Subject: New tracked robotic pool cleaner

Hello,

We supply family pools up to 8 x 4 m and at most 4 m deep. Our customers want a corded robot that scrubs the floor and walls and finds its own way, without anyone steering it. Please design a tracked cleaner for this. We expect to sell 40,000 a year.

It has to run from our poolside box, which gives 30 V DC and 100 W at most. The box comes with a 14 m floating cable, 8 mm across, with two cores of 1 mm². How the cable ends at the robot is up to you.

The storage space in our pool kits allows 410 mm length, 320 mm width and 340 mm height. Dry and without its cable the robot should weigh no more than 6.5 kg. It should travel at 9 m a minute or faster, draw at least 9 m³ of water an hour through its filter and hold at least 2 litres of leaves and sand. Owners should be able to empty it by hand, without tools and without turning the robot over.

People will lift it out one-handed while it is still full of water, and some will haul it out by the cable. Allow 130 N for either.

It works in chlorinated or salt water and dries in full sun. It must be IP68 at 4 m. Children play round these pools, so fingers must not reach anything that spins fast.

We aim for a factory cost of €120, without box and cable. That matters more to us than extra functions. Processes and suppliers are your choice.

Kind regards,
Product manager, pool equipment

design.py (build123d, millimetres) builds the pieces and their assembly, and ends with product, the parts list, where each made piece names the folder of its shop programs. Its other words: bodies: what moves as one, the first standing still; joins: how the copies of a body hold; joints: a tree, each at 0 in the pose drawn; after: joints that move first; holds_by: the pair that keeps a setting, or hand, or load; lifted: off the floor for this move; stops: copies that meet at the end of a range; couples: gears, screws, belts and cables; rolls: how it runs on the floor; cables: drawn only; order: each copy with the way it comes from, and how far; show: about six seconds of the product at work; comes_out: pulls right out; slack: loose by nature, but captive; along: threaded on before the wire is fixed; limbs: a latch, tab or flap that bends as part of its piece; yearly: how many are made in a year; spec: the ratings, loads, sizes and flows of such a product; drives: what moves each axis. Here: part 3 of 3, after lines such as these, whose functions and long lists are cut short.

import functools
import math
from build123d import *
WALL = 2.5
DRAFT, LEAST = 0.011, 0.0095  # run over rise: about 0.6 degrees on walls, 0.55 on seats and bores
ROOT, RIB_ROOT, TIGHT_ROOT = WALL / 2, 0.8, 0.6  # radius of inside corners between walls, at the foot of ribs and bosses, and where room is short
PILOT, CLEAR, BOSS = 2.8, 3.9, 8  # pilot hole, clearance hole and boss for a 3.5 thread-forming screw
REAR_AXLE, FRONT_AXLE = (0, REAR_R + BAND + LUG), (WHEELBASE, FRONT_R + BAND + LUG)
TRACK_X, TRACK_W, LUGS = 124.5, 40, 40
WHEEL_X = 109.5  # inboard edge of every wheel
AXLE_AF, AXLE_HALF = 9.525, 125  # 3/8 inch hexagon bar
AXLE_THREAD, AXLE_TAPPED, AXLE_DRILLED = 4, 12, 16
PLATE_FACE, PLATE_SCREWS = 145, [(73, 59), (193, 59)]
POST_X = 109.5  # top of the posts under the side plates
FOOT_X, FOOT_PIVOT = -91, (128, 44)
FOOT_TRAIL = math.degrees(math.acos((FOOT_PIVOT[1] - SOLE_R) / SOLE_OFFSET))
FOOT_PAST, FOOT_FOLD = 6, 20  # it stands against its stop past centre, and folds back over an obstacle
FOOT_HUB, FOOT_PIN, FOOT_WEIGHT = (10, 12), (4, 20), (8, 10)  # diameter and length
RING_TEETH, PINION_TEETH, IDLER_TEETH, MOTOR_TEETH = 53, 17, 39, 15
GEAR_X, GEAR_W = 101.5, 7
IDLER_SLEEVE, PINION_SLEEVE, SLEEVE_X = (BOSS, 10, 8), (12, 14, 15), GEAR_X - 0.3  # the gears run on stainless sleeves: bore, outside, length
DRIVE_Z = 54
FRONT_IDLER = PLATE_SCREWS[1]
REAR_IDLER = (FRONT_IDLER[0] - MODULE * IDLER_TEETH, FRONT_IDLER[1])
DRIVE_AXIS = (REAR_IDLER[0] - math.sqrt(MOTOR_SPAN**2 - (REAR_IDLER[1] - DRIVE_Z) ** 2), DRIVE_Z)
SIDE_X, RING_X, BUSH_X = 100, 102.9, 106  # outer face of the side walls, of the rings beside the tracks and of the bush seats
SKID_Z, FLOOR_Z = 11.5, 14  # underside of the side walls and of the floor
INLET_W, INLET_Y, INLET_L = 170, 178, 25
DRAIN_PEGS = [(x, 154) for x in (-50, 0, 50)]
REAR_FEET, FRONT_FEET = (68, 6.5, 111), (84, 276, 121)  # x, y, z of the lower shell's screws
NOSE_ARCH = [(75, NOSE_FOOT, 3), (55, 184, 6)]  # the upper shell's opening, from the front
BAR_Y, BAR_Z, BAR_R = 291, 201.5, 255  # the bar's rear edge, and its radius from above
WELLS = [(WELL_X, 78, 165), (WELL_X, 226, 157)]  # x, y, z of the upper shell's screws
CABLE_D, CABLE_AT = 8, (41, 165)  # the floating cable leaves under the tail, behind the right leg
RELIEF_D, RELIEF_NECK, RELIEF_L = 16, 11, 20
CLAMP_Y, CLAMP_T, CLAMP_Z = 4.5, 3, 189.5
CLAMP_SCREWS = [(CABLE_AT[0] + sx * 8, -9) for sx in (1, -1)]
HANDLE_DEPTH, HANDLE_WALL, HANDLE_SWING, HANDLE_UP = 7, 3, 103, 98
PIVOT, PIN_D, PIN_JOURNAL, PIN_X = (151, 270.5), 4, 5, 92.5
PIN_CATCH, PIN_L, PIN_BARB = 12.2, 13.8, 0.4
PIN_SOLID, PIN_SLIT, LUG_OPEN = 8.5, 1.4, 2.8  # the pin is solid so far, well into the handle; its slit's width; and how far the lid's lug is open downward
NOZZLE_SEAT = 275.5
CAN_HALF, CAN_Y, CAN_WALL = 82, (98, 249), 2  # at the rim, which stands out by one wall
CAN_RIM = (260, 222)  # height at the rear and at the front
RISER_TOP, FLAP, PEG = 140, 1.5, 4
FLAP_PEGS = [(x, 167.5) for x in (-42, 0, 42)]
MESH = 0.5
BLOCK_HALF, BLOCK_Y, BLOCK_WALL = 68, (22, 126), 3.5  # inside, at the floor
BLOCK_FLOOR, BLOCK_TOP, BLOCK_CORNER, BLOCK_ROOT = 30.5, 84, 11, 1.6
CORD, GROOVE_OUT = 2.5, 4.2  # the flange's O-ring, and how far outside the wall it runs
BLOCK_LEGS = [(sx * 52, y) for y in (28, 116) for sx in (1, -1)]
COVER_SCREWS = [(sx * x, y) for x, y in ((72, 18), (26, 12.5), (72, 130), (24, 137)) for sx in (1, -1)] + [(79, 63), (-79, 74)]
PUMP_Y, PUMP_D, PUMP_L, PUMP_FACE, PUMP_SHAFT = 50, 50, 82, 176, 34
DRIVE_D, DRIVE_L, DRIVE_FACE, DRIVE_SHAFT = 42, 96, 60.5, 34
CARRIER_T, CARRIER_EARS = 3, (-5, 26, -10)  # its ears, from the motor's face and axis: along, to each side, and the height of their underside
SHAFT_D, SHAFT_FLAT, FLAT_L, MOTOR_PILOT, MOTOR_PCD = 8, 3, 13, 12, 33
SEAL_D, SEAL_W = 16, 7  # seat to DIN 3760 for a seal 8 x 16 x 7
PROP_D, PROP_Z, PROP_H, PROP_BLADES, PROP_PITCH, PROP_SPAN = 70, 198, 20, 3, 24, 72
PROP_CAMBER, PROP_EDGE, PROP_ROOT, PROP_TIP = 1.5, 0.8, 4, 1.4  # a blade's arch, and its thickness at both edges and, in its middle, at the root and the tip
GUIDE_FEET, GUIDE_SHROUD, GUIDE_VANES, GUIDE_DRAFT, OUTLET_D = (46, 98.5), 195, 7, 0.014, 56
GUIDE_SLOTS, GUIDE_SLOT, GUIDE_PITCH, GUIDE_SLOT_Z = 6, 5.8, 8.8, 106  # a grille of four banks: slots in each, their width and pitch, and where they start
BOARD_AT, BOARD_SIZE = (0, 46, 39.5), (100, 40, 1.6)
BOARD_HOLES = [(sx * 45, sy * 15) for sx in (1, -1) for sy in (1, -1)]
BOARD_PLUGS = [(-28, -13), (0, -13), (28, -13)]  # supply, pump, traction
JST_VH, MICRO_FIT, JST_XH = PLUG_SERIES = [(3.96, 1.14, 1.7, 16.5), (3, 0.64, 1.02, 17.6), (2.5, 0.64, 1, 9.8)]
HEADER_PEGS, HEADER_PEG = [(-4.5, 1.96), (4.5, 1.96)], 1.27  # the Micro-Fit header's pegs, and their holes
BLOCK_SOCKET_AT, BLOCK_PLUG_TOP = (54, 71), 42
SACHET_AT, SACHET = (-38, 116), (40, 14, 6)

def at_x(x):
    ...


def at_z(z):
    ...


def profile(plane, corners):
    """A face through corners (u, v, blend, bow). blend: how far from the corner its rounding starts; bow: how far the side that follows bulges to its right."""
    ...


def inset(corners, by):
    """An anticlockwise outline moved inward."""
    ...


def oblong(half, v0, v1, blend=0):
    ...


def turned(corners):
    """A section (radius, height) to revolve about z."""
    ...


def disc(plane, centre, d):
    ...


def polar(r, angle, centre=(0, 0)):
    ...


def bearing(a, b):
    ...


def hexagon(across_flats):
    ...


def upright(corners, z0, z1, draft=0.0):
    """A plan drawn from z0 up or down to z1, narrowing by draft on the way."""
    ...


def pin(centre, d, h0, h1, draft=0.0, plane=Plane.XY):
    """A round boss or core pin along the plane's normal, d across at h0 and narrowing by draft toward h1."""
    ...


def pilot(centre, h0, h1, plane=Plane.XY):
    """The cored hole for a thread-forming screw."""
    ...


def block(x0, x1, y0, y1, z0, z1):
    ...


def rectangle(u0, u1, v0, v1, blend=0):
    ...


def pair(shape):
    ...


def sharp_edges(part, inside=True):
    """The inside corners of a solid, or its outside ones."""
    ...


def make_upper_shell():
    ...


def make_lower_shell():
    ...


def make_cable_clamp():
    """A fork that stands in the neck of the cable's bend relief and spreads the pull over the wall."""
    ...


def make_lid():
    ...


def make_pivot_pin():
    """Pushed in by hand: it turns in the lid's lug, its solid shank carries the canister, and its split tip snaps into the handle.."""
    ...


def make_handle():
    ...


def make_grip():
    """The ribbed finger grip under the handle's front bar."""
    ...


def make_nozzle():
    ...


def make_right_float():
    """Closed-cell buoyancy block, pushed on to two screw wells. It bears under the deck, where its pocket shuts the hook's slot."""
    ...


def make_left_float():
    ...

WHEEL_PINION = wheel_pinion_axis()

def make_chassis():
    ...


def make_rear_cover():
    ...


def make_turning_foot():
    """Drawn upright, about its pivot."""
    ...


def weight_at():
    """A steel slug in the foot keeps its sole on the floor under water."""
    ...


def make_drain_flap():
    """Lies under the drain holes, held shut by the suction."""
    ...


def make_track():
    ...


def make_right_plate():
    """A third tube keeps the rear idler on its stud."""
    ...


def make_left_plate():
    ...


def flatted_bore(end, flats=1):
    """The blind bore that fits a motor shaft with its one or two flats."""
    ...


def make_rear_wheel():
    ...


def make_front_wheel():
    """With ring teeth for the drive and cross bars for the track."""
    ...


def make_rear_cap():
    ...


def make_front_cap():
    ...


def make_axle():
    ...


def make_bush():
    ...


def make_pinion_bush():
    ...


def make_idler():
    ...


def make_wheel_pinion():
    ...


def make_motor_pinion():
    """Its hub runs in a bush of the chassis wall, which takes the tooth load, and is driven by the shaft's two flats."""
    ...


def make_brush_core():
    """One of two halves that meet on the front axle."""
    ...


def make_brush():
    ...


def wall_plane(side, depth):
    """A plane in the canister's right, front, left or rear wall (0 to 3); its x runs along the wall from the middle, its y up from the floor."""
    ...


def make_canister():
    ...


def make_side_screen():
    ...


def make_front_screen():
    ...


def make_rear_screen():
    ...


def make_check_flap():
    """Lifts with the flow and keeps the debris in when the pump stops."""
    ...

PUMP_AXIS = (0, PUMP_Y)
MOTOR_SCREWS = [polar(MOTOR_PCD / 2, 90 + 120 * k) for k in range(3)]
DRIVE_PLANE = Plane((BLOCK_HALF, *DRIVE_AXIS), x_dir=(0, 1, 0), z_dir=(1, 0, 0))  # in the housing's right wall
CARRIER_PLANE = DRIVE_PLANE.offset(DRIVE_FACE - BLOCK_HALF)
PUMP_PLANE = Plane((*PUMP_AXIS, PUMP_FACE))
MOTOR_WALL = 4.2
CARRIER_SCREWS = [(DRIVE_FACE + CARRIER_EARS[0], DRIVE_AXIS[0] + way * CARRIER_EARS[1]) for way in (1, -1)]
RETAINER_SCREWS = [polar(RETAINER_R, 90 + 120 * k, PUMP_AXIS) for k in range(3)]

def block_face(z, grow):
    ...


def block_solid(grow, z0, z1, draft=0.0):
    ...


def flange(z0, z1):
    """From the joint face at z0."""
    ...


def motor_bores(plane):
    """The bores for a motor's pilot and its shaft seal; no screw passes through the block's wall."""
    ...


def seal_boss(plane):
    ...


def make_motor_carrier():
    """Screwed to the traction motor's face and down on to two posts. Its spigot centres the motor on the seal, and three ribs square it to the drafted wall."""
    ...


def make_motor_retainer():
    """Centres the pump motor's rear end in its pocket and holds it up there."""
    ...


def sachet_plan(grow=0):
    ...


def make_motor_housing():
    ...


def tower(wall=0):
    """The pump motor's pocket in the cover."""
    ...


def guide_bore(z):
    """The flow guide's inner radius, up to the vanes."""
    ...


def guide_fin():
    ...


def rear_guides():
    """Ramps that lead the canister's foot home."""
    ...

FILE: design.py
def make_motor_cover():
    top, (foot_x, foot_z) = BLOCK_TOP + BLOCK_WALL, GUIDE_FEET
    with BuildPart() as finned:
        add([block_solid(GROOVE_OUT, BLOCK_TOP, top), tower(BLOCK_WALL), seal_boss(PUMP_PLANE)])
        add([Location((*PUMP_AXIS, 0), (0, 0, 45 + 90 * k)) * guide_fin() for k in range(4)])
        fillet(sharp_edges(finned.part), ROOT)
    with BuildPart() as room:
        add(tower())
        fillet(room.edges().group_by(Axis.Z)[-1], RIB_ROOT)
    with BuildPart() as p:
        add(flange(BLOCK_TOP, top))
        add(block_solid(3.5, top - 1, top + 7, -DRAFT) - block_solid(0.9, top - 1, top + 7, DRAFT))  # keeps the flange flat between its screws
        for x in (-45, -15, 15, 45):  # ribs against the water's pressure
            add(upright(rectangle(x - 1.1, x + 1.1, PUMP_Y + 34, BLOCK_Y[1] + 2), top - 1, top + 6, DRAFT))
        add([pin((sx * foot_x, PUMP_Y), BOSS, top - 1, foot_z, DRAFT) for sx in (1, -1)])
        add([pin(at, BOSS, top - 1, foot_z - 0.7, DRAFT) for at in RETAINER_SCREWS])
        fillet(sharp_edges(p.part).filter_by_position(Axis.Z, top - 0.1, top + 7), RIB_ROOT)
        add([finned.part] + rear_guides())
        add(block_solid(0.25, BLOCK_TOP - 3, BLOCK_TOP) - block_solid(-1.2, BLOCK_TOP - 3, BLOCK_TOP))  # spigot
        add(room.part, mode=Mode.SUBTRACT)
        add([pin(at, 3.1, 1, -4, DRAFT, PUMP_PLANE) for at in MOTOR_SCREWS])  # pegs in the motor's face take its torque
        add(motor_bores(PUMP_PLANE) + [pilot(at, BLOCK_TOP, foot_z - 3) for at in RETAINER_SCREWS], mode=Mode.SUBTRACT)
        add([pilot((sx * foot_x, PUMP_Y), foot_z, top - 0.5) for sx in (1, -1)], mode=Mode.SUBTRACT)
        add([pin(at, CLEAR, BLOCK_TOP - 1, top + 1, -LEAST) for at in COVER_SCREWS] + [pin(BLOCK_SOCKET_AT, 12.2, BLOCK_TOP - 1, top + 1)], mode=Mode.SUBTRACT)
        add(pin(BLOCK_SOCKET_AT, 15.8, top - 1.2, top + 1), mode=Mode.SUBTRACT)  # seat of the socket's O-ring
    return p.part


def fullness(a):
    """Of a blade, a degrees ahead of its middle: 1 there, 0 at both edges."""
    return 1 - (2 * a / PROP_SPAN) ** 2


def blade_z(a):
    """Height of a blade's mean line, a helix that is arched against the flow. Left-handed: turning anticlockwise from above, it lifts the water."""
    return PROP_H / 2 - 1 - a * PROP_PITCH / 360 - PROP_CAMBER * fullness(a)


def blade_section(a):
    root, tip = ((PROP_EDGE + (thick - PROP_EDGE) * fullness(a)) / 2 for thick in (PROP_ROOT, PROP_TIP))
    return [(PROP_D / 2, -tip), (PROP_D / 2, tip), (6, root), (6, -root)]


def blade(angle, span, section):
    """A loft along the mean line; section gives the outline (radius, height over that line) at each angle."""
    sections = []
    for k in range(5):
        a = span * (k / 4 - 0.5)
        sections.append(profile(Plane((0, 0, blade_z(a)), x_dir=(*polar(1, angle + a), 0), z_dir=(*polar(1, angle + a - 90), 0)), section(a)))
    return Solid.make_loft([s.outer_wire() for s in sections])


PROP_SEAT = PUMP_FACE + PUMP_SHAFT - PROP_Z


def make_propeller():
    with BuildPart() as p:
        add([blade(360 * k / PROP_BLADES, PROP_SPAN, blade_section) for k in range(PROP_BLADES)])
        add(pin((0, 0), 15, 0, PROP_H, LEAST))
        add(pin((0, 0), 15, 0, PUMP_FACE + MOTOR_WALL + SEAL_W + 1.2 - PROP_Z, 2 * DRAFT))  # covers the seal's cup, and flings the grit off it
        add([pin((0, 0), 9, PROP_H, PROP_SEAT + WALL, DRAFT), pin((0, 0), 3.4, 0, PROP_H)], mode=Mode.SUBTRACT)
        add(flatted_bore(PROP_SEAT), mode=Mode.SUBTRACT)
    return p.part


GUIDE_WALL, GUIDE_TOP = 2.2, NOZZLE_SEAT - WALL - 0.2


def guide_body(depth):
    """The flow guide as one solid, about the pump's axis. Its mouth lies loosely under the upper shell's hole, so that the shell can't push it aside."""
    out, neck, low = GUIDE_WALL - depth, OUTLET_D / 2 + 0.3 + GUIDE_WALL - depth, GUIDE_FEET[1]
    with BuildPart() as p:
        revolve(turned([(0, low), (guide_bore(low) + out, low), (guide_bore(222) + out, 222), (neck + 0.15, 258), (neck, GUIDE_TOP), (0, GUIDE_TOP)]), Axis.Z)
    return p.part

def guide_slots():
    """The pump draws through these. Those of a bank open along one slide's draw, and flare to blunt the bars' edges."""
    bank = []
    for k in range(GUIDE_SLOTS // 2):
        near, far = ((k + 0.5) * GUIDE_PITCH + way * GUIDE_SLOT / 2 for way in (-1, 1))
        start = math.sqrt(guide_bore(GUIDE_SHROUD) ** 2 - far**2) - 0.5
        flare = far / start if k + 1 < GUIDE_SLOTS // 2 else 0
        with BuildPart() as p:
            loft([profile(at_x(x), inset(rectangle(near, far + flare * (x - start), GUIDE_SLOT_Z, GUIDE_SHROUD), LEAST * (start - x))) for x in (start, guide_bore(0) + 1)], ruled=True)
        bank += [p.part, p.part.mirror(Plane.XZ)]
    return [slot.rotate(Axis.Z, 90 * k) for k in range(4) for slot in bank]


def make_flow_guide():
    (foot_x, foot_z), top, vane_z = GUIDE_FEET, GUIDE_TOP, PROP_Z + PROP_H + 6
    with BuildPart() as vanes:
        for k in range(GUIDE_VANES):
            add(upright(rectangle(4, 40, -1.1, 1.1), top, vane_z, LEAST).rotate(Axis.Z, 360 * k / GUIDE_VANES))
        add(pin((0, 0), 16, top, vane_z, DRAFT))
        fillet(sharp_edges(vanes.part), RIB_ROOT)
        add(pin((0, 0), 12, top, vane_z + 2, DRAFT), mode=Mode.SUBTRACT)
        add(guide_body(1), mode=Mode.INTERSECT)
    with BuildPart() as p:
        add(guide_body(0))
        add([upright(oblong(foot_x + 5.5, -8, 8, 4), foot_z, foot_z + WALL), pin((0, 0), 2 * (guide_bore(foot_z) + GUIDE_WALL + 2.2), foot_z, foot_z + WALL)])
        add(guide_body(GUIDE_WALL), mode=Mode.SUBTRACT)
        add(guide_slots(), mode=Mode.SUBTRACT)
        add(vanes.part)
        fillet(sharp_edges(p.part).filter_by_position(Axis.Z, vane_z + 5, top), RIB_ROOT)
        add([pin((sx * foot_x, 0), CLEAR, foot_z - 1, foot_z + 4) for sx in (1, -1)], mode=Mode.SUBTRACT)
    return p.part


def make_board():
    length, width, thick = BOARD_SIZE
    with BuildPart() as p:
        with BuildSketch():
            Rectangle(length, width)
            with Locations(BOARD_HOLES):
                Circle(1.6, mode=Mode.SUBTRACT)
            for (x, y), (pitch, _, hole, _) in zip(BOARD_PLUGS, PLUG_SERIES):
                with Locations((x - pitch / 2, y), (x + pitch / 2, y)):
                    Circle(hole / 2, mode=Mode.SUBTRACT)
            with Locations(BOARD_PLUGS[1]), Locations(HEADER_PEGS):
                Circle(HEADER_PEG / 2, mode=Mode.SUBTRACT)
        extrude(amount=thick)
    return p.part


# ---- Bought parts, to the usual catalogue sizes of their kind
TERMINAL_R, TERMINAL_L = 11, 4


def motor(steps):
    """A motor's case behind its face, from (diameter, length) steps, with two terminal tabs."""
    section, z = [(0, 2), (MOTOR_PILOT / 2, 2), (MOTOR_PILOT / 2, 0)], 0
    for d, length in steps:
        section += [(d / 2, z), (d / 2, z - length)]
        z -= length
    with BuildPart() as p:
        revolve(turned(section + [(7, z), (7, z - 3), (0, z - 3)]), Axis.Z)
        add([block(sx * TERMINAL_R - 0.4, sx * TERMINAL_R + 0.4, -2.4, 2.4, z + 1, z - TERMINAL_L) for sx in (1, -1)])
        add([pin(at, 4, 0, -9) for at in MOTOR_SCREWS] + [pin((0, 0), SHAFT_D + 0.06, 3, -20)], mode=Mode.SUBTRACT)
    return p.part


def make_drive_motor():
    return motor([(DRIVE_D, 36), (DRIVE_D - 3, 3), (DRIVE_D - 0.4, DRIVE_L - 45), (DRIVE_D - 1.6, 6)])


def make_pump_motor():
    return motor([(PUMP_D - 1, 8), (PUMP_D, PUMP_L - 18), (PUMP_D - 1, 10)])


def motor_shaft(length, flats):
    with BuildPart() as p:
        add(pin((0, 0), SHAFT_D, -19.9, length))
        chamfer(p.edges().sort_by(Axis.Z)[-1], 0.5)
        add([block(sx * SHAFT_FLAT, sx * 9, -9, 9, length - FLAT_L - 0.5, length + 1) for sx in (1, -1)[:flats]] + [pin((0, 0), 3, length, length - 9)], mode=Mode.SUBTRACT)
    return p.part


def make_drive_shaft():
    return motor_shaft(DRIVE_SHAFT, 2)


def make_pump_shaft():
    return motor_shaft(PUMP_SHAFT, 1)


def make_shaft_seal():
    """Both lips face the water, with grease between them."""
    bore, outside = SHAFT_D / 2 - 0.1, SEAL_D / 2 + 0.08
    cup = [(bore + 0.9, 0), (outside, 0), (outside, SEAL_W), (outside - 1.2, SEAL_W), (outside - 1.2, 3.4), (bore + 1.7, 3.4), (bore + 1.7, 6.5)]
    with BuildPart() as p:
        revolve(turned(cup + [(bore, 6.5), (bore, 5.7), (bore + 0.9, 3.8), (bore + 0.9, 2.8), (bore, 2.8), (bore, 2)]), Axis.Z)
    return p.part


def make_flange_ring():
    path = block_face(0, GROOVE_OUT).outer_wire()
    with BuildPart() as p:
        sweep(disc(Plane(path @ 0, z_dir=path % 0), (0, 0), CORD), path)
    return p.part


def o_ring(bore, cord):
    with BuildPart() as p:
        Torus((bore + cord) / 2, cord / 2)
    return p.part


def pan_screw(d, length, head, high, point):
    with BuildPart() as p:
        revolve(turned([(0, -length), (d * (0.1 if point > 1 else 0.39), -length), (d / 2, point - length), (d / 2, 0), (head / 2, 0), (head / 2, high * 0.5), (head * 0.32, high), (0, high)]), Axis.Z)
        with BuildSketch(at_z(high)):
            Rectangle(head * 0.55, d * 0.22)
            Rectangle(d * 0.22, head * 0.55)
        extrude(amount=-high * 0.55, mode=Mode.SUBTRACT)
    return p.part


def ring(bore, outside, thick):
    with BuildPart() as p:
        with BuildSketch():
            Circle(outside / 2)
            Circle(bore / 2, mode=Mode.SUBTRACT)
        extrude(amount=thick)
    return p.part


def nut(thread, across_flats, thick):
    with BuildPart() as p:
        extrude(profile(Plane.XY, hexagon(across_flats)), amount=thick, dir=(0, 0, 1))
        add(pin((0, 0), thread, -1, thick + 1), mode=Mode.SUBTRACT)
    return p.part


def make_block_socket():
    """Sealed M12 panel socket, with two leads."""
    with BuildPart() as p:
        add(pin((0, 0), 12, -8, 13.5))
        add(nut(12, 17, 3.5))
        add(pin((0, 0), 8.4, 5.5, 14), mode=Mode.SUBTRACT)
        add([pin((sx * 2, 0), 1.5, 5, 12) for sx in (1, -1)] + [block(-0.8, 0.8, 3.4, 4.5, 5, 13)])
    return p.part


def make_block_plug():
    """Moulded on to the floating cable; slim enough to pass its hole in the lower shell."""
    with BuildPart() as p:
        revolve(turned([(6, 5), (7, 5), (7, 19), (6, 19), (6, 30), (CABLE_D / 2 + 0.8, BLOCK_PLUG_TOP), (0, BLOCK_PLUG_TOP), (0, 13.5), (6, 13.5)]), Axis.Z)
    return p.part


def make_bend_relief():
    """Moulded on to the floating cable: a neck for the clamp, a collar that fills the hole, and a ribbed tail."""
    bore, r, neck = CABLE_D / 2, RELIEF_D / 2, RELIEF_NECK / 2
    section = [(bore, -CLAMP_T - 5), (r - 1, -CLAMP_T - 5), (r, -CLAMP_T - 4), (r, -CLAMP_T), (neck, -CLAMP_T), (neck, 0), (r, 0)]
    for k in range(3):
        z, rib = 6 + 4.5 * k, r - 0.8 * k
        section += [(rib, z), (bore + 1.2, z), (bore + 1.2, z + 2), (rib - 0.8, z + 2)]
    with BuildPart() as p:
        revolve(turned(section + [(bore + 1, RELIEF_L), (bore, RELIEF_L)]), Axis.Z)
    return p.part


def dowel(d, length):
    with BuildPart() as p:
        Cylinder(d / 2, length)
        chamfer(p.edges().filter_by(GeomType.CIRCLE), 0.4)
    return p.part


def make_foot_pin():
    """Coiled from thin strip, it springs into the moulded holes without cracking them."""
    with BuildPart() as p:
        add(dowel(*FOOT_PIN))
        Cylinder(FOOT_PIN[0] / 2 - 0.5, FOOT_PIN[1], mode=Mode.SUBTRACT)
    return p.part


def poles(series, z0, z1, grip=0.0):
    pitch, side = series[0], series[1] - grip
    return pair(block((pitch - side) / 2, (pitch + side) / 2, -side / 2, side / 2, z0, z1))


def make_header():
    """JST VH two-pole header, with its locking wall."""
    with BuildPart() as p:
        add([block(-3.9, 3.9, -4.8, 3.7, 0, 3.2), block(-2.5, 2.5, 2.5, 3.7, 0, 9.4)])
        add(poles(JST_VH, -3.4, 10.9))
    return p.part


def make_plug():
    with BuildPart() as p:
        add(block(-3.9, 3.9, -4.8, 2.4, 3.2, JST_VH[3]))
        add(poles(JST_VH, 0, 11, 0.06), mode=Mode.SUBTRACT)
    return p.part


def make_pump_header():
    """Molex Micro-Fit 3.0 two-pole header, with its shroud, its catch and two pegs."""
    with BuildPart() as p:
        add([block(-4.8, 4.8, -1.9, 2.5, 0, 9.9), block(-0.7, 0.7, -3.3, -1.9, 6.5, 8.5)])
        add(block(-2.9, 2.9, -1.4, 1.4, 2.5, 10), mode=Mode.SUBTRACT)
        add(poles(MICRO_FIT, -3.2, 8.5) + [pin(at, HEADER_PEG - 0.2, 0, -3) for at in HEADER_PEGS])
    return p.part


def make_pump_plug():
    with BuildPart() as p:
        add([block(-2.8, 2.8, -1.3, 1.3, 3.6, 9.9), block(-3.4, 3.4, -1.9, 2.5, 9.9, MICRO_FIT[3])])
        add([block(-1.5, 1.5, -4.4, -3.4, 5, 16), block(-1.5, 1.5, -3.4, -1.9, 11, 12.5)])  # latch
        add(poles(MICRO_FIT, 0, 8.6, 0.06), mode=Mode.SUBTRACT)
    return p.part


def make_traction_header():
    """JST XH two-pole header, with its shroud."""
    with BuildPart() as p:
        add(block(-3.7, 3.7, -3.4, 2.35, 0, 7))
        add(block(-2.95, 2.95, -2.65, 1.65, 2, 8), mode=Mode.SUBTRACT)
        add(poles(JST_XH, -3.4, 6.4))
    return p.part


def make_traction_plug():
    with BuildPart() as p:
        add([block(-2.85, 2.85, -2.55, 1.55, 2, 9), block(-3.65, 3.65, -2.55, 1.55, 9, JST_XH[3])])
        add(poles(JST_XH, 0, 6.5, 0.06), mode=Mode.SUBTRACT)
    return p.part


def make_desiccant():
    with BuildPart() as p:
        add(upright(sachet_plan(), 0, SACHET[2]))
    return p.part


# ---- Where the small pieces stand
def outboard(centre, x, turn=0.0):
    """A place on an axis across the robot, its z pointing outboard."""
    return Plane((x, *centre), x_dir=(0, *polar(1, turn)), z_dir=(math.copysign(1, x), 0, 0)).location


def meshed(turn, count, centre, other_count, other_centre):
    """The angle of a gear that meshes with one that stands at turn."""
    line = bearing(centre, other_centre)
    return line + 180 + 180 / other_count - (turn - line) * count / other_count


RING_LINE = bearing(FRONT_AXLE, WHEEL_PINION)
WHEEL_PINION_TURN = RING_LINE - RING_LINE * RING_TEETH / PINION_TEETH
FRONT_IDLER_TURN = meshed(WHEEL_PINION_TURN, PINION_TEETH, WHEEL_PINION, IDLER_TEETH, FRONT_IDLER)
REAR_IDLER_TURN = meshed(FRONT_IDLER_TURN, IDLER_TEETH, FRONT_IDLER, IDLER_TEETH, REAR_IDLER)
DRIVE_TURN = meshed(REAR_IDLER_TURN, IDLER_TEETH, REAR_IDLER, MOTOR_TEETH, DRIVE_AXIS)
SIDES = (1, -1)
AXLES = (FRONT_AXLE, REAR_AXLE)
CAP_FLOOR = AXLE_HALF + 2 * WALL
COVER_TOP = BLOCK_TOP + BLOCK_WALL
BOARD_TOP = BOARD_AT[2] + BOARD_SIZE[2]
UPSIDE_DOWN = Rot(180, 0, 0)
MOTOR_FACES = [CARRIER_PLANE.location * Pos(*at, CARRIER_T) for at in MOTOR_SCREWS]
FOOT_PLACE = Plane((FOOT_X, *FOOT_PIVOT), x_dir=(0, *polar(1, -FOOT_TRAIL)), z_dir=(1, 0, 0)).location
PLUG_PLACES = [Pos(BOARD_AT[0] + x, BOARD_AT[1] + y, BOARD_TOP) for x, y in BOARD_PLUGS]

if __name__ == "__main__":
    track, axle, axle_bush, idler, core = make_track(), make_axle(), make_bush(), make_idler(), make_brush_core()
    front_wheel, rear_wheel, front_cap, rear_cap = make_front_wheel(), make_rear_wheel(), make_front_cap(), make_rear_cap()
    side_screen, seal, pivot_pin = make_side_screen(), make_shaft_seal(), make_pivot_pin()
    screw, board_screw = pan_screw(3.5, 13, 6.6, 2.9, 2.8), pan_screw(2.9, 9.5, 5.5, 2.4, 2.3)
    wheel_screw, motor_screw, shaft_screw = pan_screw(4, 16, 8, 3.1, 0.5), pan_screw(4, 10, 8, 3.1, 0.5), pan_screw(3, 8, 5.6, 2.4, 0.4)
    washer, idler_sleeve = ring(4.3, 9, 0.8), ring(*IDLER_SLEEVE)
    assembly = Compound(children=[
        Location() * make_chassis(),  # Chassis-1
        Location() * make_rear_cover(),  # Rear cover-1
        Pos(0, DRAIN_PEGS[0][1], FLOOR_Z - FLAP) * make_drain_flap(),  # Drain flap-1
        FOOT_PLACE * make_turning_foot(),  # Turning foot-1
        FOOT_PLACE * Pos(*weight_at()) * dowel(*FOOT_WEIGHT),  # Foot weight-1
        FOOT_PLACE * Pos(0, 0, -1) * make_foot_pin(),  # Foot pin-1
        Location() * make_lower_shell(),  # Lower shell-1
        Location() * make_upper_shell(),  # Upper shell-1
        Location() * make_nozzle(),  # Nozzle-1
        Location() * make_right_float(),  # Right float-1
        Location() * make_left_float(),  # Left float-1
        Location() * make_lid(),  # Lid-1
        Location() * make_handle(),  # Handle-1
        Location() * make_grip(),  # Grip-1
        *[outboard(PIVOT, sx * PIN_X) * pivot_pin for sx in SIDES],  # Pivot pin
        Location() * make_canister(),  # Canister-1
        wall_plane(0, CAN_WALL + MESH).location * side_screen,  # Side screen-1
        wall_plane(2, CAN_WALL).location * Rot(0, 180, 0) * side_screen,  # Side screen-2
        wall_plane(1, CAN_WALL + MESH).location * make_front_screen(),  # Front screen-1
        wall_plane(3, CAN_WALL + MESH).location * make_rear_screen(),  # Rear screen-1
        Pos(0, FLAP_PEGS[0][1], RISER_TOP) * make_check_flap(),  # Check flap-1
        *[Pos(sx * TRACK_X, 0, 0) * track for sx in SIDES],  # Track
        Location() * make_right_plate(),  # Right side plate-1
        Location() * make_left_plate(),  # Left side plate-1
        *[Plane((0, *at), x_dir=(0, 1, 0), z_dir=(1, 0, 0)).location * axle for at in AXLES],  # Axle
        *[outboard(at, sx * BUSH_X) * axle_bush for at in AXLES for sx in SIDES],  # Bush
        *[outboard(FRONT_AXLE, sx * WHEEL_X) * front_wheel for sx in SIDES],  # Front wheel
        *[outboard(REAR_AXLE, sx * WHEEL_X) * rear_wheel for sx in SIDES],  # Rear wheel
        *[outboard(FRONT_AXLE, sx * WHEEL_X) * front_cap for sx in SIDES],  # Front wheel cap
        *[outboard(REAR_AXLE, sx * WHEEL_X) * rear_cap for sx in SIDES],  # Rear wheel cap
        *[outboard(at, sx * CAP_FLOOR) * washer for at in AXLES for sx in SIDES],  # Wheel washer
        *[outboard(at, sx * (CAP_FLOOR + 0.8)) * wheel_screw for at in AXLES for sx in SIDES],  # Wheel screw
        *[Plane((0, *FRONT_AXLE), x_dir=(0, 1, 0), z_dir=(sx, 0, 0)).location * core for sx in SIDES],  # Brush core
        Plane((0, *FRONT_AXLE), x_dir=(0, 1, 0), z_dir=(1, 0, 0)).location * make_brush(),  # Brush-1
        outboard(WHEEL_PINION, SLEEVE_X) * ring(*PINION_SLEEVE),  # Pinion sleeve-1
        *[outboard(at, SLEEVE_X) * idler_sleeve for at in (FRONT_IDLER, REAR_IDLER)],  # Idler sleeve
        outboard(WHEEL_PINION, GEAR_X, WHEEL_PINION_TURN) * make_wheel_pinion(),  # Wheel pinion-1
        outboard(FRONT_IDLER, GEAR_X, FRONT_IDLER_TURN) * idler,  # Idler gear-1
        outboard(REAR_IDLER, GEAR_X, REAR_IDLER_TURN) * idler,  # Idler gear-2
        outboard(DRIVE_AXIS, SIDE_X) * make_pinion_bush(),  # Pinion bush-1
        outboard(DRIVE_AXIS, GEAR_X, DRIVE_TURN) * make_motor_pinion(),  # Motor pinion-1
        Location() * make_motor_housing(),  # Motor housing-1
        Location() * make_motor_cover(),  # Motor cover-1
        Pos(0, 0, BLOCK_TOP - 1) * make_flange_ring(),  # Flange O-ring-1
        CARRIER_PLANE.location * make_motor_carrier(),  # Motor carrier-1
        CARRIER_PLANE.location * make_drive_motor(),  # Traction motor-1
        outboard(DRIVE_AXIS, DRIVE_FACE, DRIVE_TURN) * make_drive_shaft(),  # Traction motor shaft-1
        PUMP_PLANE.location * make_pump_motor(),  # Pump motor-1
        PUMP_PLANE.location * make_pump_shaft(),  # Pump motor shaft-1
        *[plane.offset(MOTOR_WALL).location * seal for plane in (DRIVE_PLANE, PUMP_PLANE)],  # Shaft seal
        *[place * washer for place in MOTOR_FACES],  # Motor washer
        *[place * Pos(0, 0, 0.8) * motor_screw for place in MOTOR_FACES],  # Motor screw
        *[Pos(*at, DRIVE_Z + CARRIER_EARS[2] + WALL + 0.05) * screw for at in CARRIER_SCREWS],  # Carrier screw
        Pos(*PUMP_AXIS, 0) * make_motor_retainer(),  # Motor retainer-1
        *[Pos(*at, BLOCK_TOP - WALL) * UPSIDE_DOWN * screw for at in RETAINER_SCREWS],  # Retainer screw
        Pos(*PUMP_AXIS, PROP_Z) * make_propeller(),  # Propeller-1
        outboard(DRIVE_AXIS, DRIVE_FACE + DRIVE_SHAFT + WALL) * shaft_screw,  # Shaft screw-1
        Pos(*PUMP_AXIS, PUMP_FACE + PUMP_SHAFT + WALL) * shaft_screw,  # Shaft screw-2
        Pos(*PUMP_AXIS, 0) * make_flow_guide(),  # Flow guide-1
        Pos(*BOARD_AT) * make_board(),  # Control board-1
        *[Pos(BOARD_AT[0] + x, BOARD_AT[1] + y, BOARD_TOP) * board_screw for x, y in BOARD_HOLES],  # Board screw
        PLUG_PLACES[0] * make_header(),  # Board header-1
        PLUG_PLACES[0] * make_plug(),  # Lead plug-1
        PLUG_PLACES[1] * make_pump_header(),  # Pump header-1
        PLUG_PLACES[1] * make_pump_plug(),  # Pump plug-1
        PLUG_PLACES[2] * make_traction_header(),  # Traction header-1
        PLUG_PLACES[2] * make_traction_plug(),  # Traction plug-1
        Pos(*SACHET_AT, BLOCK_FLOOR) * make_desiccant(),  # Desiccant-1
        Pos(*BLOCK_SOCKET_AT, COVER_TOP) * make_block_socket(),  # Block socket-1
        Pos(*BLOCK_SOCKET_AT, COVER_TOP) * make_block_plug(),  # Block plug-1
        Pos(*BLOCK_SOCKET_AT, COVER_TOP - 0.6) * o_ring(12, 1.5),  # Socket O-ring-1
        Pos(*BLOCK_SOCKET_AT, BLOCK_TOP - 4) * nut(12, 15, 4),  # Block socket nut-1
        Plane((CABLE_AT[0], CLAMP_Y, CABLE_AT[1]), z_dir=(0, -1, 0)).location * make_bend_relief(),  # Bend relief-1
        Location() * make_cable_clamp(),  # Cable clamp-1
        *[Pos(*at, CLAMP_Z + WALL) * screw for at in CLAMP_SCREWS],  # Clamp screw
        *[Pos(*at, BLOCK_TOP + BLOCK_WALL) * screw for at in COVER_SCREWS],  # Cover screw
        *[Pos(sx * GUIDE_FEET[0], PUMP_Y, GUIDE_FEET[1] + WALL) * screw for sx in SIDES],  # Guide screw
        *[Pos(*at, SKID_Z if k < 2 else FLOOR_Z) * UPSIDE_DOWN * screw for k, at in enumerate(BLOCK_LEGS)],  # Block screw
        *[outboard(at, sx * (POST_X + 3)) * screw for sx in SIDES for at in PLATE_SCREWS],  # Plate screw
        *[Pos(sx * x, y, z + WALL) * screw for x, y, z in (REAR_FEET, FRONT_FEET) for sx in SIDES],  # Foot screw
        *[Pos(sx * x, y, z + WALL) * screw for x, y, z in WELLS for sx in SIDES],  # Shell screw
    ])


def copies(name, count):
    return [f"{name}-{k + 1}" for k in range(count)]


def made(name, material, finish, **more):
    return {name: {"folder": name.lower().replace(" ", "_"), "material": material, "finish": finish, **more}}


def tapped(d, pitch, start, end):
    return {"male": False, "d": d, "pitch": pitch, "from": start, "to": end}


def threaded(d, pitch, start, end):
    return {**tapped(d, pitch, [0, 0, start], [0, 0, end]), "male": True}


def locked_screw(d, pitch, length, grams):
    return {"bought": f"pan head screw ISO 7045 M{d}x{length} with locking patch DIN 267-28", **STAINLESS, "grams": grams, "threads": [threaded(d, pitch, 0, -length)]}


def motor_pieces(name, bought, grams, shaft):
    holes = [tapped(4, 0.7, [*at, 0], [*at, -9]) for at in MOTOR_SCREWS]
    return {
        name: {"bought": bought, "material": "steel", "finish": "zinc steel", "grams": grams, "threads": holes},
        f"{name} shaft": {"bought": bought, "material": "stainless steel 316", "finish": "stainless steel", "grams": 20, "threads": [tapped(3, 0.5, [0, 0, shaft], [0, 0, shaft - 9])]},
    }


def hinge(name, moves, centre, x=0):
    return {"name": name, "type": "hinge", "on": "chassis", "moves": moves, "at": [x, *centre], "axis": [1, 0, 0]}


def put(names, way=None, travel=None, **more):
    step = {"put": [names] if isinstance(names, str) else names, **more}
    return {**step, "from": way, "travel": travel} if way else step


def both_sides(name, first, travel):
    return [put(f"{name}-{first + k}", [sx, 0, 0], travel) for k, sx in enumerate(SIDES)]


def lead(d, finish, *points):
    return {"d": d, "finish": finish, "through": [["chassis", list(at), list(way)] for at, way in points]}


UP, DOWN, RIGHT, LEFT, AHEAD, BACK = [0, 0, 1], [0, 0, -1], [1, 0, 0], [-1, 0, 0], [0, 1, 0], [0, -1, 0]
GREY, DARK, BLACK = "#6f6a67 plastic", "#464646 plastic", "#1c1c1d plastic"
STAINLESS = {"finish": "stainless steel", "material": "stainless steel 316"}
NYLON = {"finish": "black plastic", "material": "PA6"}
POLES = [[(BOARD_AT[0] + x + sx * pitch / 2, BOARD_AT[1] + y, BOARD_TOP + top) for sx in (-1, 1)] for (x, y), (pitch, _, _, top) in zip(BOARD_PLUGS, PLUG_SERIES)]
HEADERS, PLUGS = ["Board header-1", "Pump header-1", "Traction header-1"], ["Lead plug-1", "Pump plug-1", "Traction plug-1"]
FLOATS = ["Right float-1", "Left float-1"]
COLOURS = ("red plastic", "black plastic")
GEARING = RING_TEETH / PINION_TEETH
FOOT_UP = FOOT_TRAIL + FOOT_PAST

product = {
    "name": "Tracked robotic pool cleaner",
    "yearly": 40000,
    "pieces": {
        **made("Chassis", "PP-GF30", BLACK),
        **made("Rear cover", "PP", BLACK),
        **made("Drain flap", "rubber EPDM", "black rubber"),
        **made("Lower shell", "ASA", GREY),
        **made("Upper shell", "ASA", GREY),
        **made("Nozzle", "ASA", DARK),
        **made("Right float", "foam", "white foam"),
        **made("Left float", "foam", "white foam"),
        **made("Cable clamp", "PP-GF30", BLACK),
        **made("Turning foot", "TPU", "#202021 plastic"),
        **made("Lid", "ASA", GREY),
        **made("Handle", "ASA", "#5a5858 plastic"),
        **made("Grip", "TPE", "#2a2a2b plastic"),
        **made("Pivot pin", "acetal (POM)", BLACK),
        **made("Canister", "PP", "#8d9094 plastic"),
        **made("Side screen", "fabric", "white fabric"),
        **made("Front screen", "fabric", "white fabric"),
        **made("Rear screen", "fabric", "white fabric"),
        **made("Check flap", "rubber EPDM", "black rubber"),
        **made("Track", "TPU", "#202021 plastic"),
        **made("Right side plate", "ASA", "#c4c5c7 plastic"),
        **made("Left side plate", "ASA", "#c4c5c7 plastic"),
        **made("Axle", "stainless steel 316", "stainless steel", threads=[tapped(AXLE_THREAD, 0.7, [0, 0, sz * AXLE_HALF], [0, 0, sz * (AXLE_HALF - AXLE_TAPPED)]) for sz in SIDES]),
        **made("Bush", "HDPE", "white plastic"),
        **made("Pinion bush", "HDPE", "white plastic"),
        **made("Front wheel", "acetal (POM)", BLACK),
        **made("Rear wheel", "acetal (POM)", BLACK),
        **made("Front wheel cap", "ASA", BLACK),
        **made("Rear wheel cap", "ASA", BLACK),
        **made("Brush core", "PP", BLACK),
        **made("Brush", "TPE", "#97989a plastic"),
        **made("Wheel pinion", "acetal (POM)", "white plastic"),
        **made("Idler gear", "acetal (POM)", "white plastic"),
        **made("Motor pinion", "acetal (POM)", "white plastic"),
        **made("Motor housing", "PP-GF30", "#2b2c2e plastic"),
        **made("Motor carrier", "PP-GF30", "#2b2c2e plastic"),
        **made("Motor retainer", "PP-GF30", "#2b2c2e plastic"),
        **made("Motor cover", "PP-GF30", "#2b2c2e plastic"),
        **made("Propeller", "PP-GF30", "#e3d9b8 plastic"),
        **made("Flow guide", "ABS", BLACK),
        **made("Control board", "FR4", "green"),
        **motor_pieces("Traction motor", "brushed DC gear motor 42 mm, 30 V 22 W, 26:1, 126 rpm, 0.9 N m, polished stainless shaft", 540, DRIVE_SHAFT),
        **motor_pieces("Pump motor", "brushed DC motor 50 mm on two ball bearings, 30 V 72 W, 2800 rpm, 0.18 N m, polished stainless shaft", 690, PUMP_SHAFT),
        "Shaft seal": {"bought": "twin-lip pressure shaft seal 8x16x7 NBR for water, 3 bar at 3000 rpm, stainless spring, grease-packed", "material": "rubber NBR", "finish": "black rubber", "grams": 2},
        "Flange O-ring": {"bought": "O-ring 152 x 2.5 EPDM", "material": "rubber EPDM", "finish": "black rubber", "grams": 3},
        "Socket O-ring": {"bought": "ORING 12x1.5"},
        "Block socket": {"bought": "keyed 2-pole M12 panel socket IP68 with leads, 60 V DC 12 A", **NYLON, "grams": 8, "threads": [threaded(12, 1.5, 0, -8), threaded(12, 1, 3.5, 13.5)]},
        "Block socket nut": {"bought": "lock nut M12x1.5", **NYLON, "grams": 1, "threads": [tapped(12, 1.5, [0, 0, 0], [0, 0, 4])]},
        "Block plug": {"bought": "keyed 2-pole M12 plug IP68 with coupling ring, 60 V DC 12 A", **NYLON, "grams": 8, "threads": [tapped(12, 1, [0, 0, 5], [0, 0, 13.5])]},
        "Bend relief": {"bought": "moulded-on bend relief of the 8 mm floating cable, 2 x 1 mm2", "material": "TPU", "finish": "#55585c plastic", "grams": 4},
        "Board header": {"bought": "JST B2P-VH header, 10 A", "material": "PA6", "finish": "white plastic", "grams": 1},
        "Lead plug": {"bought": "JST VHR-2N keyed plug, 10 A", "material": "PA6", "finish": "white plastic", "grams": 1},
        "Pump header": {"bought": "Molex Micro-Fit 3.0 header 43650-0215, 8.5 A", **NYLON, "grams": 1},
        "Pump plug": {"bought": "Molex Micro-Fit 3.0 keyed plug 43645-0200, 8.5 A", **NYLON, "grams": 1},
        "Traction header": {"bought": "JST B2B-XH-A header, 3 A", "material": "PA6", "finish": "white plastic", "grams": 0.3},
        "Traction plug": {"bought": "JST XHP-2 keyed plug, 3 A", "material": "PA6", "finish": "white plastic", "grams": 0.3},
        "Desiccant": {"bought": "silica gel sachet 3 g", "material": "fabric", "finish": "white fabric", "grams": 3},
        "Foot pin": {"bought": "coiled spring pin ISO 8751 4x20", **STAINLESS, "grams": 1},
        "Foot weight": {"bought": "parallel pin ISO 2338 8x10", **STAINLESS, "grams": 4},
        "Idler sleeve": {"bought": "ground stainless sleeve 8x10x8", **STAINLESS, "grams": 2},
        "Pinion sleeve": {"bought": "ground stainless sleeve 12x14x15", **STAINLESS, "grams": 5},
        **{f"{place} washer": {"bought": "ISO7089 M4", **STAINLESS} for place in ("Wheel", "Motor")},
        "Wheel screw": locked_screw(4, 0.7, 16, 2),
        "Motor screw": locked_screw(4, 0.7, 10, 2),
        "Shaft screw": locked_screw(3, 0.5, 8, 1),
        "Board screw": {"bought": "TAPPING 2.9x9.5", **STAINLESS},
        **{f"{place} screw": {"bought": "TAPPING 3.5x13", **STAINLESS} for place in ("Cover", "Guide", "Block", "Plate", "Foot", "Shell", "Carrier", "Retainer", "Clamp")},
    },
    "bodies": {
        "chassis": ["Chassis-1"],
        "front wheels and brush": ["Axle-1", "Brush-1"] + [copy for name in ("Front wheel", "Front wheel cap", "Brush core", "Wheel washer", "Wheel screw") for copy in copies(name, 2)],
        "rear wheels": ["Axle-2"] + copies("Rear wheel", 2) + copies("Rear wheel cap", 2) + copies("Wheel washer", 4)[2:] + copies("Wheel screw", 4)[2:],
        "turning foot": ["Turning foot-1", "Foot weight-1"],
        "wheel pinion": ["Wheel pinion-1"],
        "front idler": ["Idler gear-1"],
        "rear idler": ["Idler gear-2"],
        "drive output": ["Traction motor shaft-1", "Motor pinion-1", "Shaft screw-1"],
        "propeller": ["Pump motor shaft-1", "Propeller-1", "Shaft screw-2"],
        "canister": ["Canister-1", "Lid-1", "Check flap-1", "Front screen-1", "Rear screen-1"] + copies("Side screen", 2),
        "handle": ["Handle-1", "Grip-1"] + copies("Pivot pin", 2),
    },
    "joins": [
        *[[copy, "Chassis-1", "press"] for copy in copies("Bush", 4) + ["Pinion bush-1", "Foot pin-1"]],
        ["Foot weight-1", "Turning foot-1", "press"],
        *[[sleeve, "Chassis-1", "press"] for sleeve in copies("Idler sleeve", 2) + ["Pinion sleeve-1"]],
        *[["Brush-1", core, "snap"] for core in copies("Brush core", 2)],
        *[[buoy, "Upper shell-1", "press"] for buoy in FLOATS],
        *[[pivot, "Handle-1", "snap"] for pivot in copies("Pivot pin", 2)],
        *[[mesh, "Canister-1", "weld"] for mesh in copies("Side screen", 2) + ["Front screen-1", "Rear screen-1"]],
        *[[header, "Control board-1", "solder"] for header in HEADERS],
        *[[plug, header, "press"] for plug, header in zip(PLUGS, HEADERS)],  # pushed on to the pins until its latch catches
        ["Shaft seal-1", "Motor housing-1", "press"],
        ["Shaft seal-2", "Motor cover-1", "press"],
        ["Desiccant-1", "Motor housing-1", "press"],
        # The flaps and the grip are stretched over headed pegs
        ["Drain flap-1", "Chassis-1", "press"],
        ["Check flap-1", "Canister-1", "press"],
        ["Grip-1", "Handle-1", "press"],
        ["Nozzle-1", "Upper shell-1", "snap"],
        ["Lid-1", "Canister-1", "snap"],
    ],
    "joints": [
        hinge("traction", "front wheels and brush", FRONT_AXLE),
        hinge("rear wheels", "rear wheels", REAR_AXLE),
        {**hinge("turning foot", "turning foot", FOOT_PIVOT, FOOT_X), "range": [-FOOT_FOLD, FOOT_UP], "slack": True, "holds_by": "load", "lifted": True},  # it swings freely: the floor moves it, and it lifts the robot
        hinge("wheel pinion", "wheel pinion", WHEEL_PINION, GEAR_X),
        hinge("front idler", "front idler", FRONT_IDLER, GEAR_X),
        hinge("rear idler", "rear idler", REAR_IDLER, GEAR_X),
        hinge("drive output", "drive output", DRIVE_AXIS, BLOCK_HALF),
        {"name": "propeller", "type": "hinge", "on": "chassis", "moves": "propeller", "at": [*PUMP_AXIS, PUMP_FACE], "axis": UP},
        {"name": "canister", "type": "slide", "on": "chassis", "moves": "canister", "at": [0, INLET_Y, CAN_RIM[1]], "axis": UP, "range": [0, 180], "comes_out": True, "after": {"handle": HANDLE_UP}, "holds_by": "hand"},
        {"name": "handle", "type": "hinge", "on": "canister", "moves": "handle", "at": [0, *PIVOT], "axis": RIGHT, "range": [0, HANDLE_SWING], "holds_by": "hand"},  # folded, it is held by the grip's nubs; raised, by the hand
    ],
    "stops": [
        *[{"joint": "handle", "at": at, "between": ["Handle-1", "Lid-1"]} for at in (0, HANDLE_SWING)],
        *[{"joint": "turning foot", "at": at, "between": ["Turning foot-1", "Chassis-1"]} for at in (-FOOT_FOLD, FOOT_UP)],
    ],
    "couples": [
        {"follows": "wheel pinion", "drive": "traction", "ratio": GEARING, "between": ["Wheel pinion-1", "Front wheel-1"]},
        {"follows": "front idler", "drive": "wheel pinion", "ratio": -PINION_TEETH / IDLER_TEETH, "between": ["Idler gear-1", "Wheel pinion-1"]},
        {"follows": "rear idler", "drive": "front idler", "ratio": -1, "between": ["Idler gear-2", "Idler gear-1"]},
        {"follows": "drive output", "drive": "rear idler", "ratio": -IDLER_TEETH / MOTOR_TEETH, "between": ["Motor pinion-1", "Idler gear-2"]},
        *[{"follows": "rear wheels", "drive": "traction", "between": [f"Rear wheel-{k}", f"Front wheel-{k}"], "belt": f"Track-{k}"} for k in (1, 2)],
    ],
    # The wheels run inside the tracks, which lie between them and the floor
    "rolls": {"along": AHEAD, "wheels": [["traction", wheel] for wheel in copies("Front wheel", 2)], "driven_by": "traction"},
    "limbs": [
        {"name": "check flap", "of": "Check flap-1", "box": [[-61, 5, -1], [61, 28, 3]], "at": [0, FLAP_PEGS[0][1] + 5, RISER_TOP + FLAP], "axis": RIGHT, "range": [0, 60]},
        {"name": "drain flap", "of": "Drain flap-1", "box": [[-71, -25, -1], [71, -5, 3]], "at": [0, DRAIN_PEGS[0][1] - 5, FLOOR_Z - FLAP], "axis": RIGHT, "range": [0, 25]},
    ],
    # Traction: 0.9 N m x 53 / 15 through wet gears that pass 60 %, less 0.25 N m that the tracks' tension costs in the bushes, gives 1.65 N m, and 3.1 at the current limit.
    "drives": [
        {"joint": "traction", "by": ["Traction motor-1", "Traction motor shaft-1"], "rated": 1.5, "peak": 3, "speed": 214, "brake": False},
        {"joint": "propeller", "by": ["Pump motor-1", "Pump motor shaft-1"], "rated": 0.18, "peak": 0.4, "speed": 16800, "brake": False},
    ],

    # One rail: 30 V DC, 3.3 A from the poolside box, whose button cuts it. The box is left out, and the floating cable is drawn as far as its bend relief.
    # Floating cable, two cores of 1 mm2 -> clamp -> plug and socket on the motor block -> J1 (JST VH) -> 5 A fuse. Two regulators on the board make 3.3 V, 20 mA, for the controller, the tilt sensor and the shunt's amplifier.
    # Pump motor, 2.4 A: MOSFET, shunt with its amplifier, and freewheel diode -> J2 (Micro-Fit) -> red and black lead of 0.75 mm2.
    # Traction motor, 0.75 A and 1.2 A at the current limit: H-bridge and shunt -> J3 (JST XH) -> red and black lead of 0.33 mm2. There are no brakes or encoders.
    # The supply and pump leads lie in loops, 130 to 185 mm long, so that they are plugged while the cover is held 90 mm off the housing.
    "cables": [
        lead(CABLE_D, "grey rubber", ((CABLE_AT[0], CLAMP_Y - RELIEF_L, CABLE_AT[1]), AHEAD), ((CABLE_AT[0], 13, CABLE_AT[1]), AHEAD), ((49, 42, CABLE_AT[1]), (0.3, 0.95, 0)), ((*BLOCK_SOCKET_AT, COVER_TOP + BLOCK_PLUG_TOP), DOWN)),
        *[
            lead(2, colour, ((BLOCK_SOCKET_AT[0] + 1.2 * sx, BLOCK_SOCKET_AT[1], COVER_TOP - 8), DOWN), ((44, 58 - 1.2 * sx, 70), LEFT), ((-45, 58 - 1.2 * sx, 70), LEFT), ((-60 + 1.2 * sx, 44, 70), BACK), ((-44, 30 + 1.2 * sx, 71 + 2 * sx), RIGHT), (pole, DOWN))
            for sx, pole, colour in zip((-1, 1), POLES[0], COLOURS)
        ],
        *[
            lead(2, colour, (pole, UP), ((14, 29 + 1.2 * sx, 72), RIGHT), ((46, 29 + 1.2 * sx, 72), RIGHT), ((58 - 1.2 * sx, 40, 73), AHEAD), ((44, 50 - 1.2 * sx, 75), LEFT), ((12 + sx * TERMINAL_R, 50 - 1.2 * sx, 76), LEFT), ((sx * TERMINAL_R, PUMP_Y, PUMP_FACE - PUMP_L - TERMINAL_L), UP))
            for sx, pole, colour in zip((-1, 1), POLES[1], COLOURS)
        ],
        *[
            lead(1.6, colour, (pole, UP), ((10, 60 + 2 * sx, 62), LEFT), ((-38, 62 + 2 * sx, 58), LEFT), ((-56 + 3 * sx, 76, 54 - 2 * sx), AHEAD), ((DRIVE_FACE - DRIVE_L - TERMINAL_L, DRIVE_AXIS[0] - sx * TERMINAL_R, DRIVE_Z), RIGHT))
            for sx, pole, colour in zip((-1, 1), POLES[2], COLOURS)
        ],
    ],
    "order": [
        {"group": "block cover", "steps": [
            put("Motor cover-1"),
            put(["Pump motor-1", "Pump motor shaft-1"], DOWN, 140),
            put("Motor retainer-1", DOWN, 30),
            put(copies("Retainer screw", 3), DOWN, 20),
            put("Shaft seal-2", UP, 40),
            put("Socket O-ring-1", UP, 20),
            put("Block socket-1", UP, 30),
            put("Block socket nut-1", DOWN, 20),
        ]},
        {"group": "board", "steps": [put("Control board-1"), put(HEADERS, UP, 20)]},
        {"group": "motor block", "steps": [
            put("Motor housing-1"),
            {"group": "traction motor", "steps": [put(["Traction motor-1", "Traction motor shaft-1"]), put("Motor carrier-1", RIGHT, 50), put(copies("Motor washer", 3), RIGHT, 20), put(copies("Motor screw", 3), RIGHT, 20)]},
            put("@traction motor", path=[[-27, 0, 0], [0, 0, 70]]),
            put(copies("Carrier screw", 2), UP, 50),
            put("Shaft seal-1", RIGHT, 40),
            put("@board", UP, 70),
            put(copies("Board screw", 4), UP, 70),
            put("Desiccant-1", UP, 60),
            put("Flange O-ring-1", UP, 20),
            put(PLUGS, UP, 60),
            put("@block cover", UP, 90),
            put(copies("Cover screw", len(COVER_SCREWS)), UP, 30),
            put("Propeller-1", UP, 30),
            put("Shaft screw-2", UP, 30),
            put("Flow guide-1", UP, 140),
            put(copies("Guide screw", 2), UP, 30),
        ]},
        {"group": "top", "steps": [put("Upper shell-1"), put("Nozzle-1", UP, 30), put(FLOATS, DOWN, 110)]},
        {"group": "lid", "steps": [
            put("Lid-1"),
            {"group": "handle", "steps": [put("Handle-1"), put("Grip-1", DOWN, 20)]},
            put("@handle", UP, 40),
            *[put(f"Pivot pin-{k + 1}", path=[[-sx * (PIN_L - LUG_OPEN + 0.2), 0, 0], [0, 0, -60]]) for k, sx in enumerate(SIDES)],
        ]},
        {"group": "filter", "steps": [
            put("Canister-1"),
            put("Check flap-1", UP, 130),
            *[put(name, path=[[4 * v for v in way], [0, 0, 150]]) for name, way in (("Side screen-1", LEFT), ("Side screen-2", RIGHT), ("Front screen-1", BACK), ("Rear screen-1", AHEAD))],
            put("@lid", UP, 60),
        ]},
        put("Chassis-1"),
        *both_sides("Bush", 1, 20),
        *both_sides("Bush", 3, 20),
        put(copies("Idler sleeve", 2) + ["Pinion sleeve-1"], RIGHT, 30),
        put("Drain flap-1", DOWN, 20),
        {"group": "foot", "steps": [put("Turning foot-1"), put("Foot weight-1", LEFT, 20)]},
        put("@foot", DOWN, 60),
        put("Foot pin-1", LEFT, 30),
        put("@motor block", UP, 120),
        put("Rear cover-1", DOWN, 70),
        put(copies("Block screw", 4), DOWN, 30),
        put(copies("Brush core", 2), DOWN, 110),
        put(copies("Axle", 2), RIGHT, 260),
        put("Brush-1", in_place="wound"),
        put("Pinion bush-1", RIGHT, 20),
        put("Wheel pinion-1", RIGHT, 30),
        put("Idler gear-1", RIGHT, 30),
        put("Idler gear-2", RIGHT, 30),
        put("Motor pinion-1", RIGHT, 40),
        put("Shaft screw-1", RIGHT, 30),
        *[step for name in ("Front wheel", "Rear wheel") for step in both_sides(name, 1, 50)],
        *both_sides("Track", 1, 60),
        *[step for name in ("Front wheel cap", "Rear wheel cap") for step in both_sides(name, 1, 30)],
        *[step for name in ("Wheel washer", "Wheel screw") for first in (1, 3) for step in both_sides(name, first, 40)],
        put("Right side plate-1", RIGHT, 50),
        put("Left side plate-1", LEFT, 50),
        put(copies("Plate screw", 2), RIGHT, 50),
        put(copies("Plate screw", 4)[2:], LEFT, 50),
        put("Lower shell-1", UP, 200),
        put(copies("Foot screw", 4), UP, 30),
        put("Block plug-1", UP, 30),
        put("Bend relief-1", BACK, 20),
        put("Cable clamp-1", UP, 50),
        put(copies("Clamp screw", 2), UP, 20),
        put("@top", UP, 170),
        put(copies("Shell screw", 4), UP, 120),
        put("@filter", UP, 180),  # goes in with its handle swung up, which is then folded to lock it
    ],
    "show": [
        {"move": {"traction": -360, "propeller": 2880}, "seconds": 1.7, "steady": True},
        {"move": {"turning foot": FOOT_UP}, "seconds": 0.3},
        {"move": {"traction": 0}, "seconds": 1.7, "steady": True},
        {"move": {"turning foot": 0}, "seconds": 0.3},
        {"move": {"handle": HANDLE_UP}, "seconds": 0.6},
        {"move": {"canister": 170}, "seconds": 1},
        {"move": {"canister": 0}, "seconds": 0.8},
        {"move": {"handle": 0}, "seconds": 0.4},
    ],
    "spec": {
        "size": [290, 370, 306], "grams": 5500, "volts": 30, "watts": 100, "ip": 68,
        "loads": [
            {"on": "Lower shell-1", "newtons": 130, "way": AHEAD, "at": [0, BAR_Y, NOSE_ARCH[1][1]]},  # hangs from its bar, nose up: 13 kg with its water
            {"on": "Cable clamp-1", "newtons": 130, "way": BACK, "at": [CABLE_AT[0], CLAMP_Y + CLAMP_T, CABLE_AT[1] + RELIEF_D / 2]},  # hauled out by its cable
        ],
        "flows": [{"of": "water", "bar": 0.05, "in": [0, INLET_Y, FLOOR_Z + 2], "out": [0, 32, 286], "open": {"check flap": 60}}],
    },
}
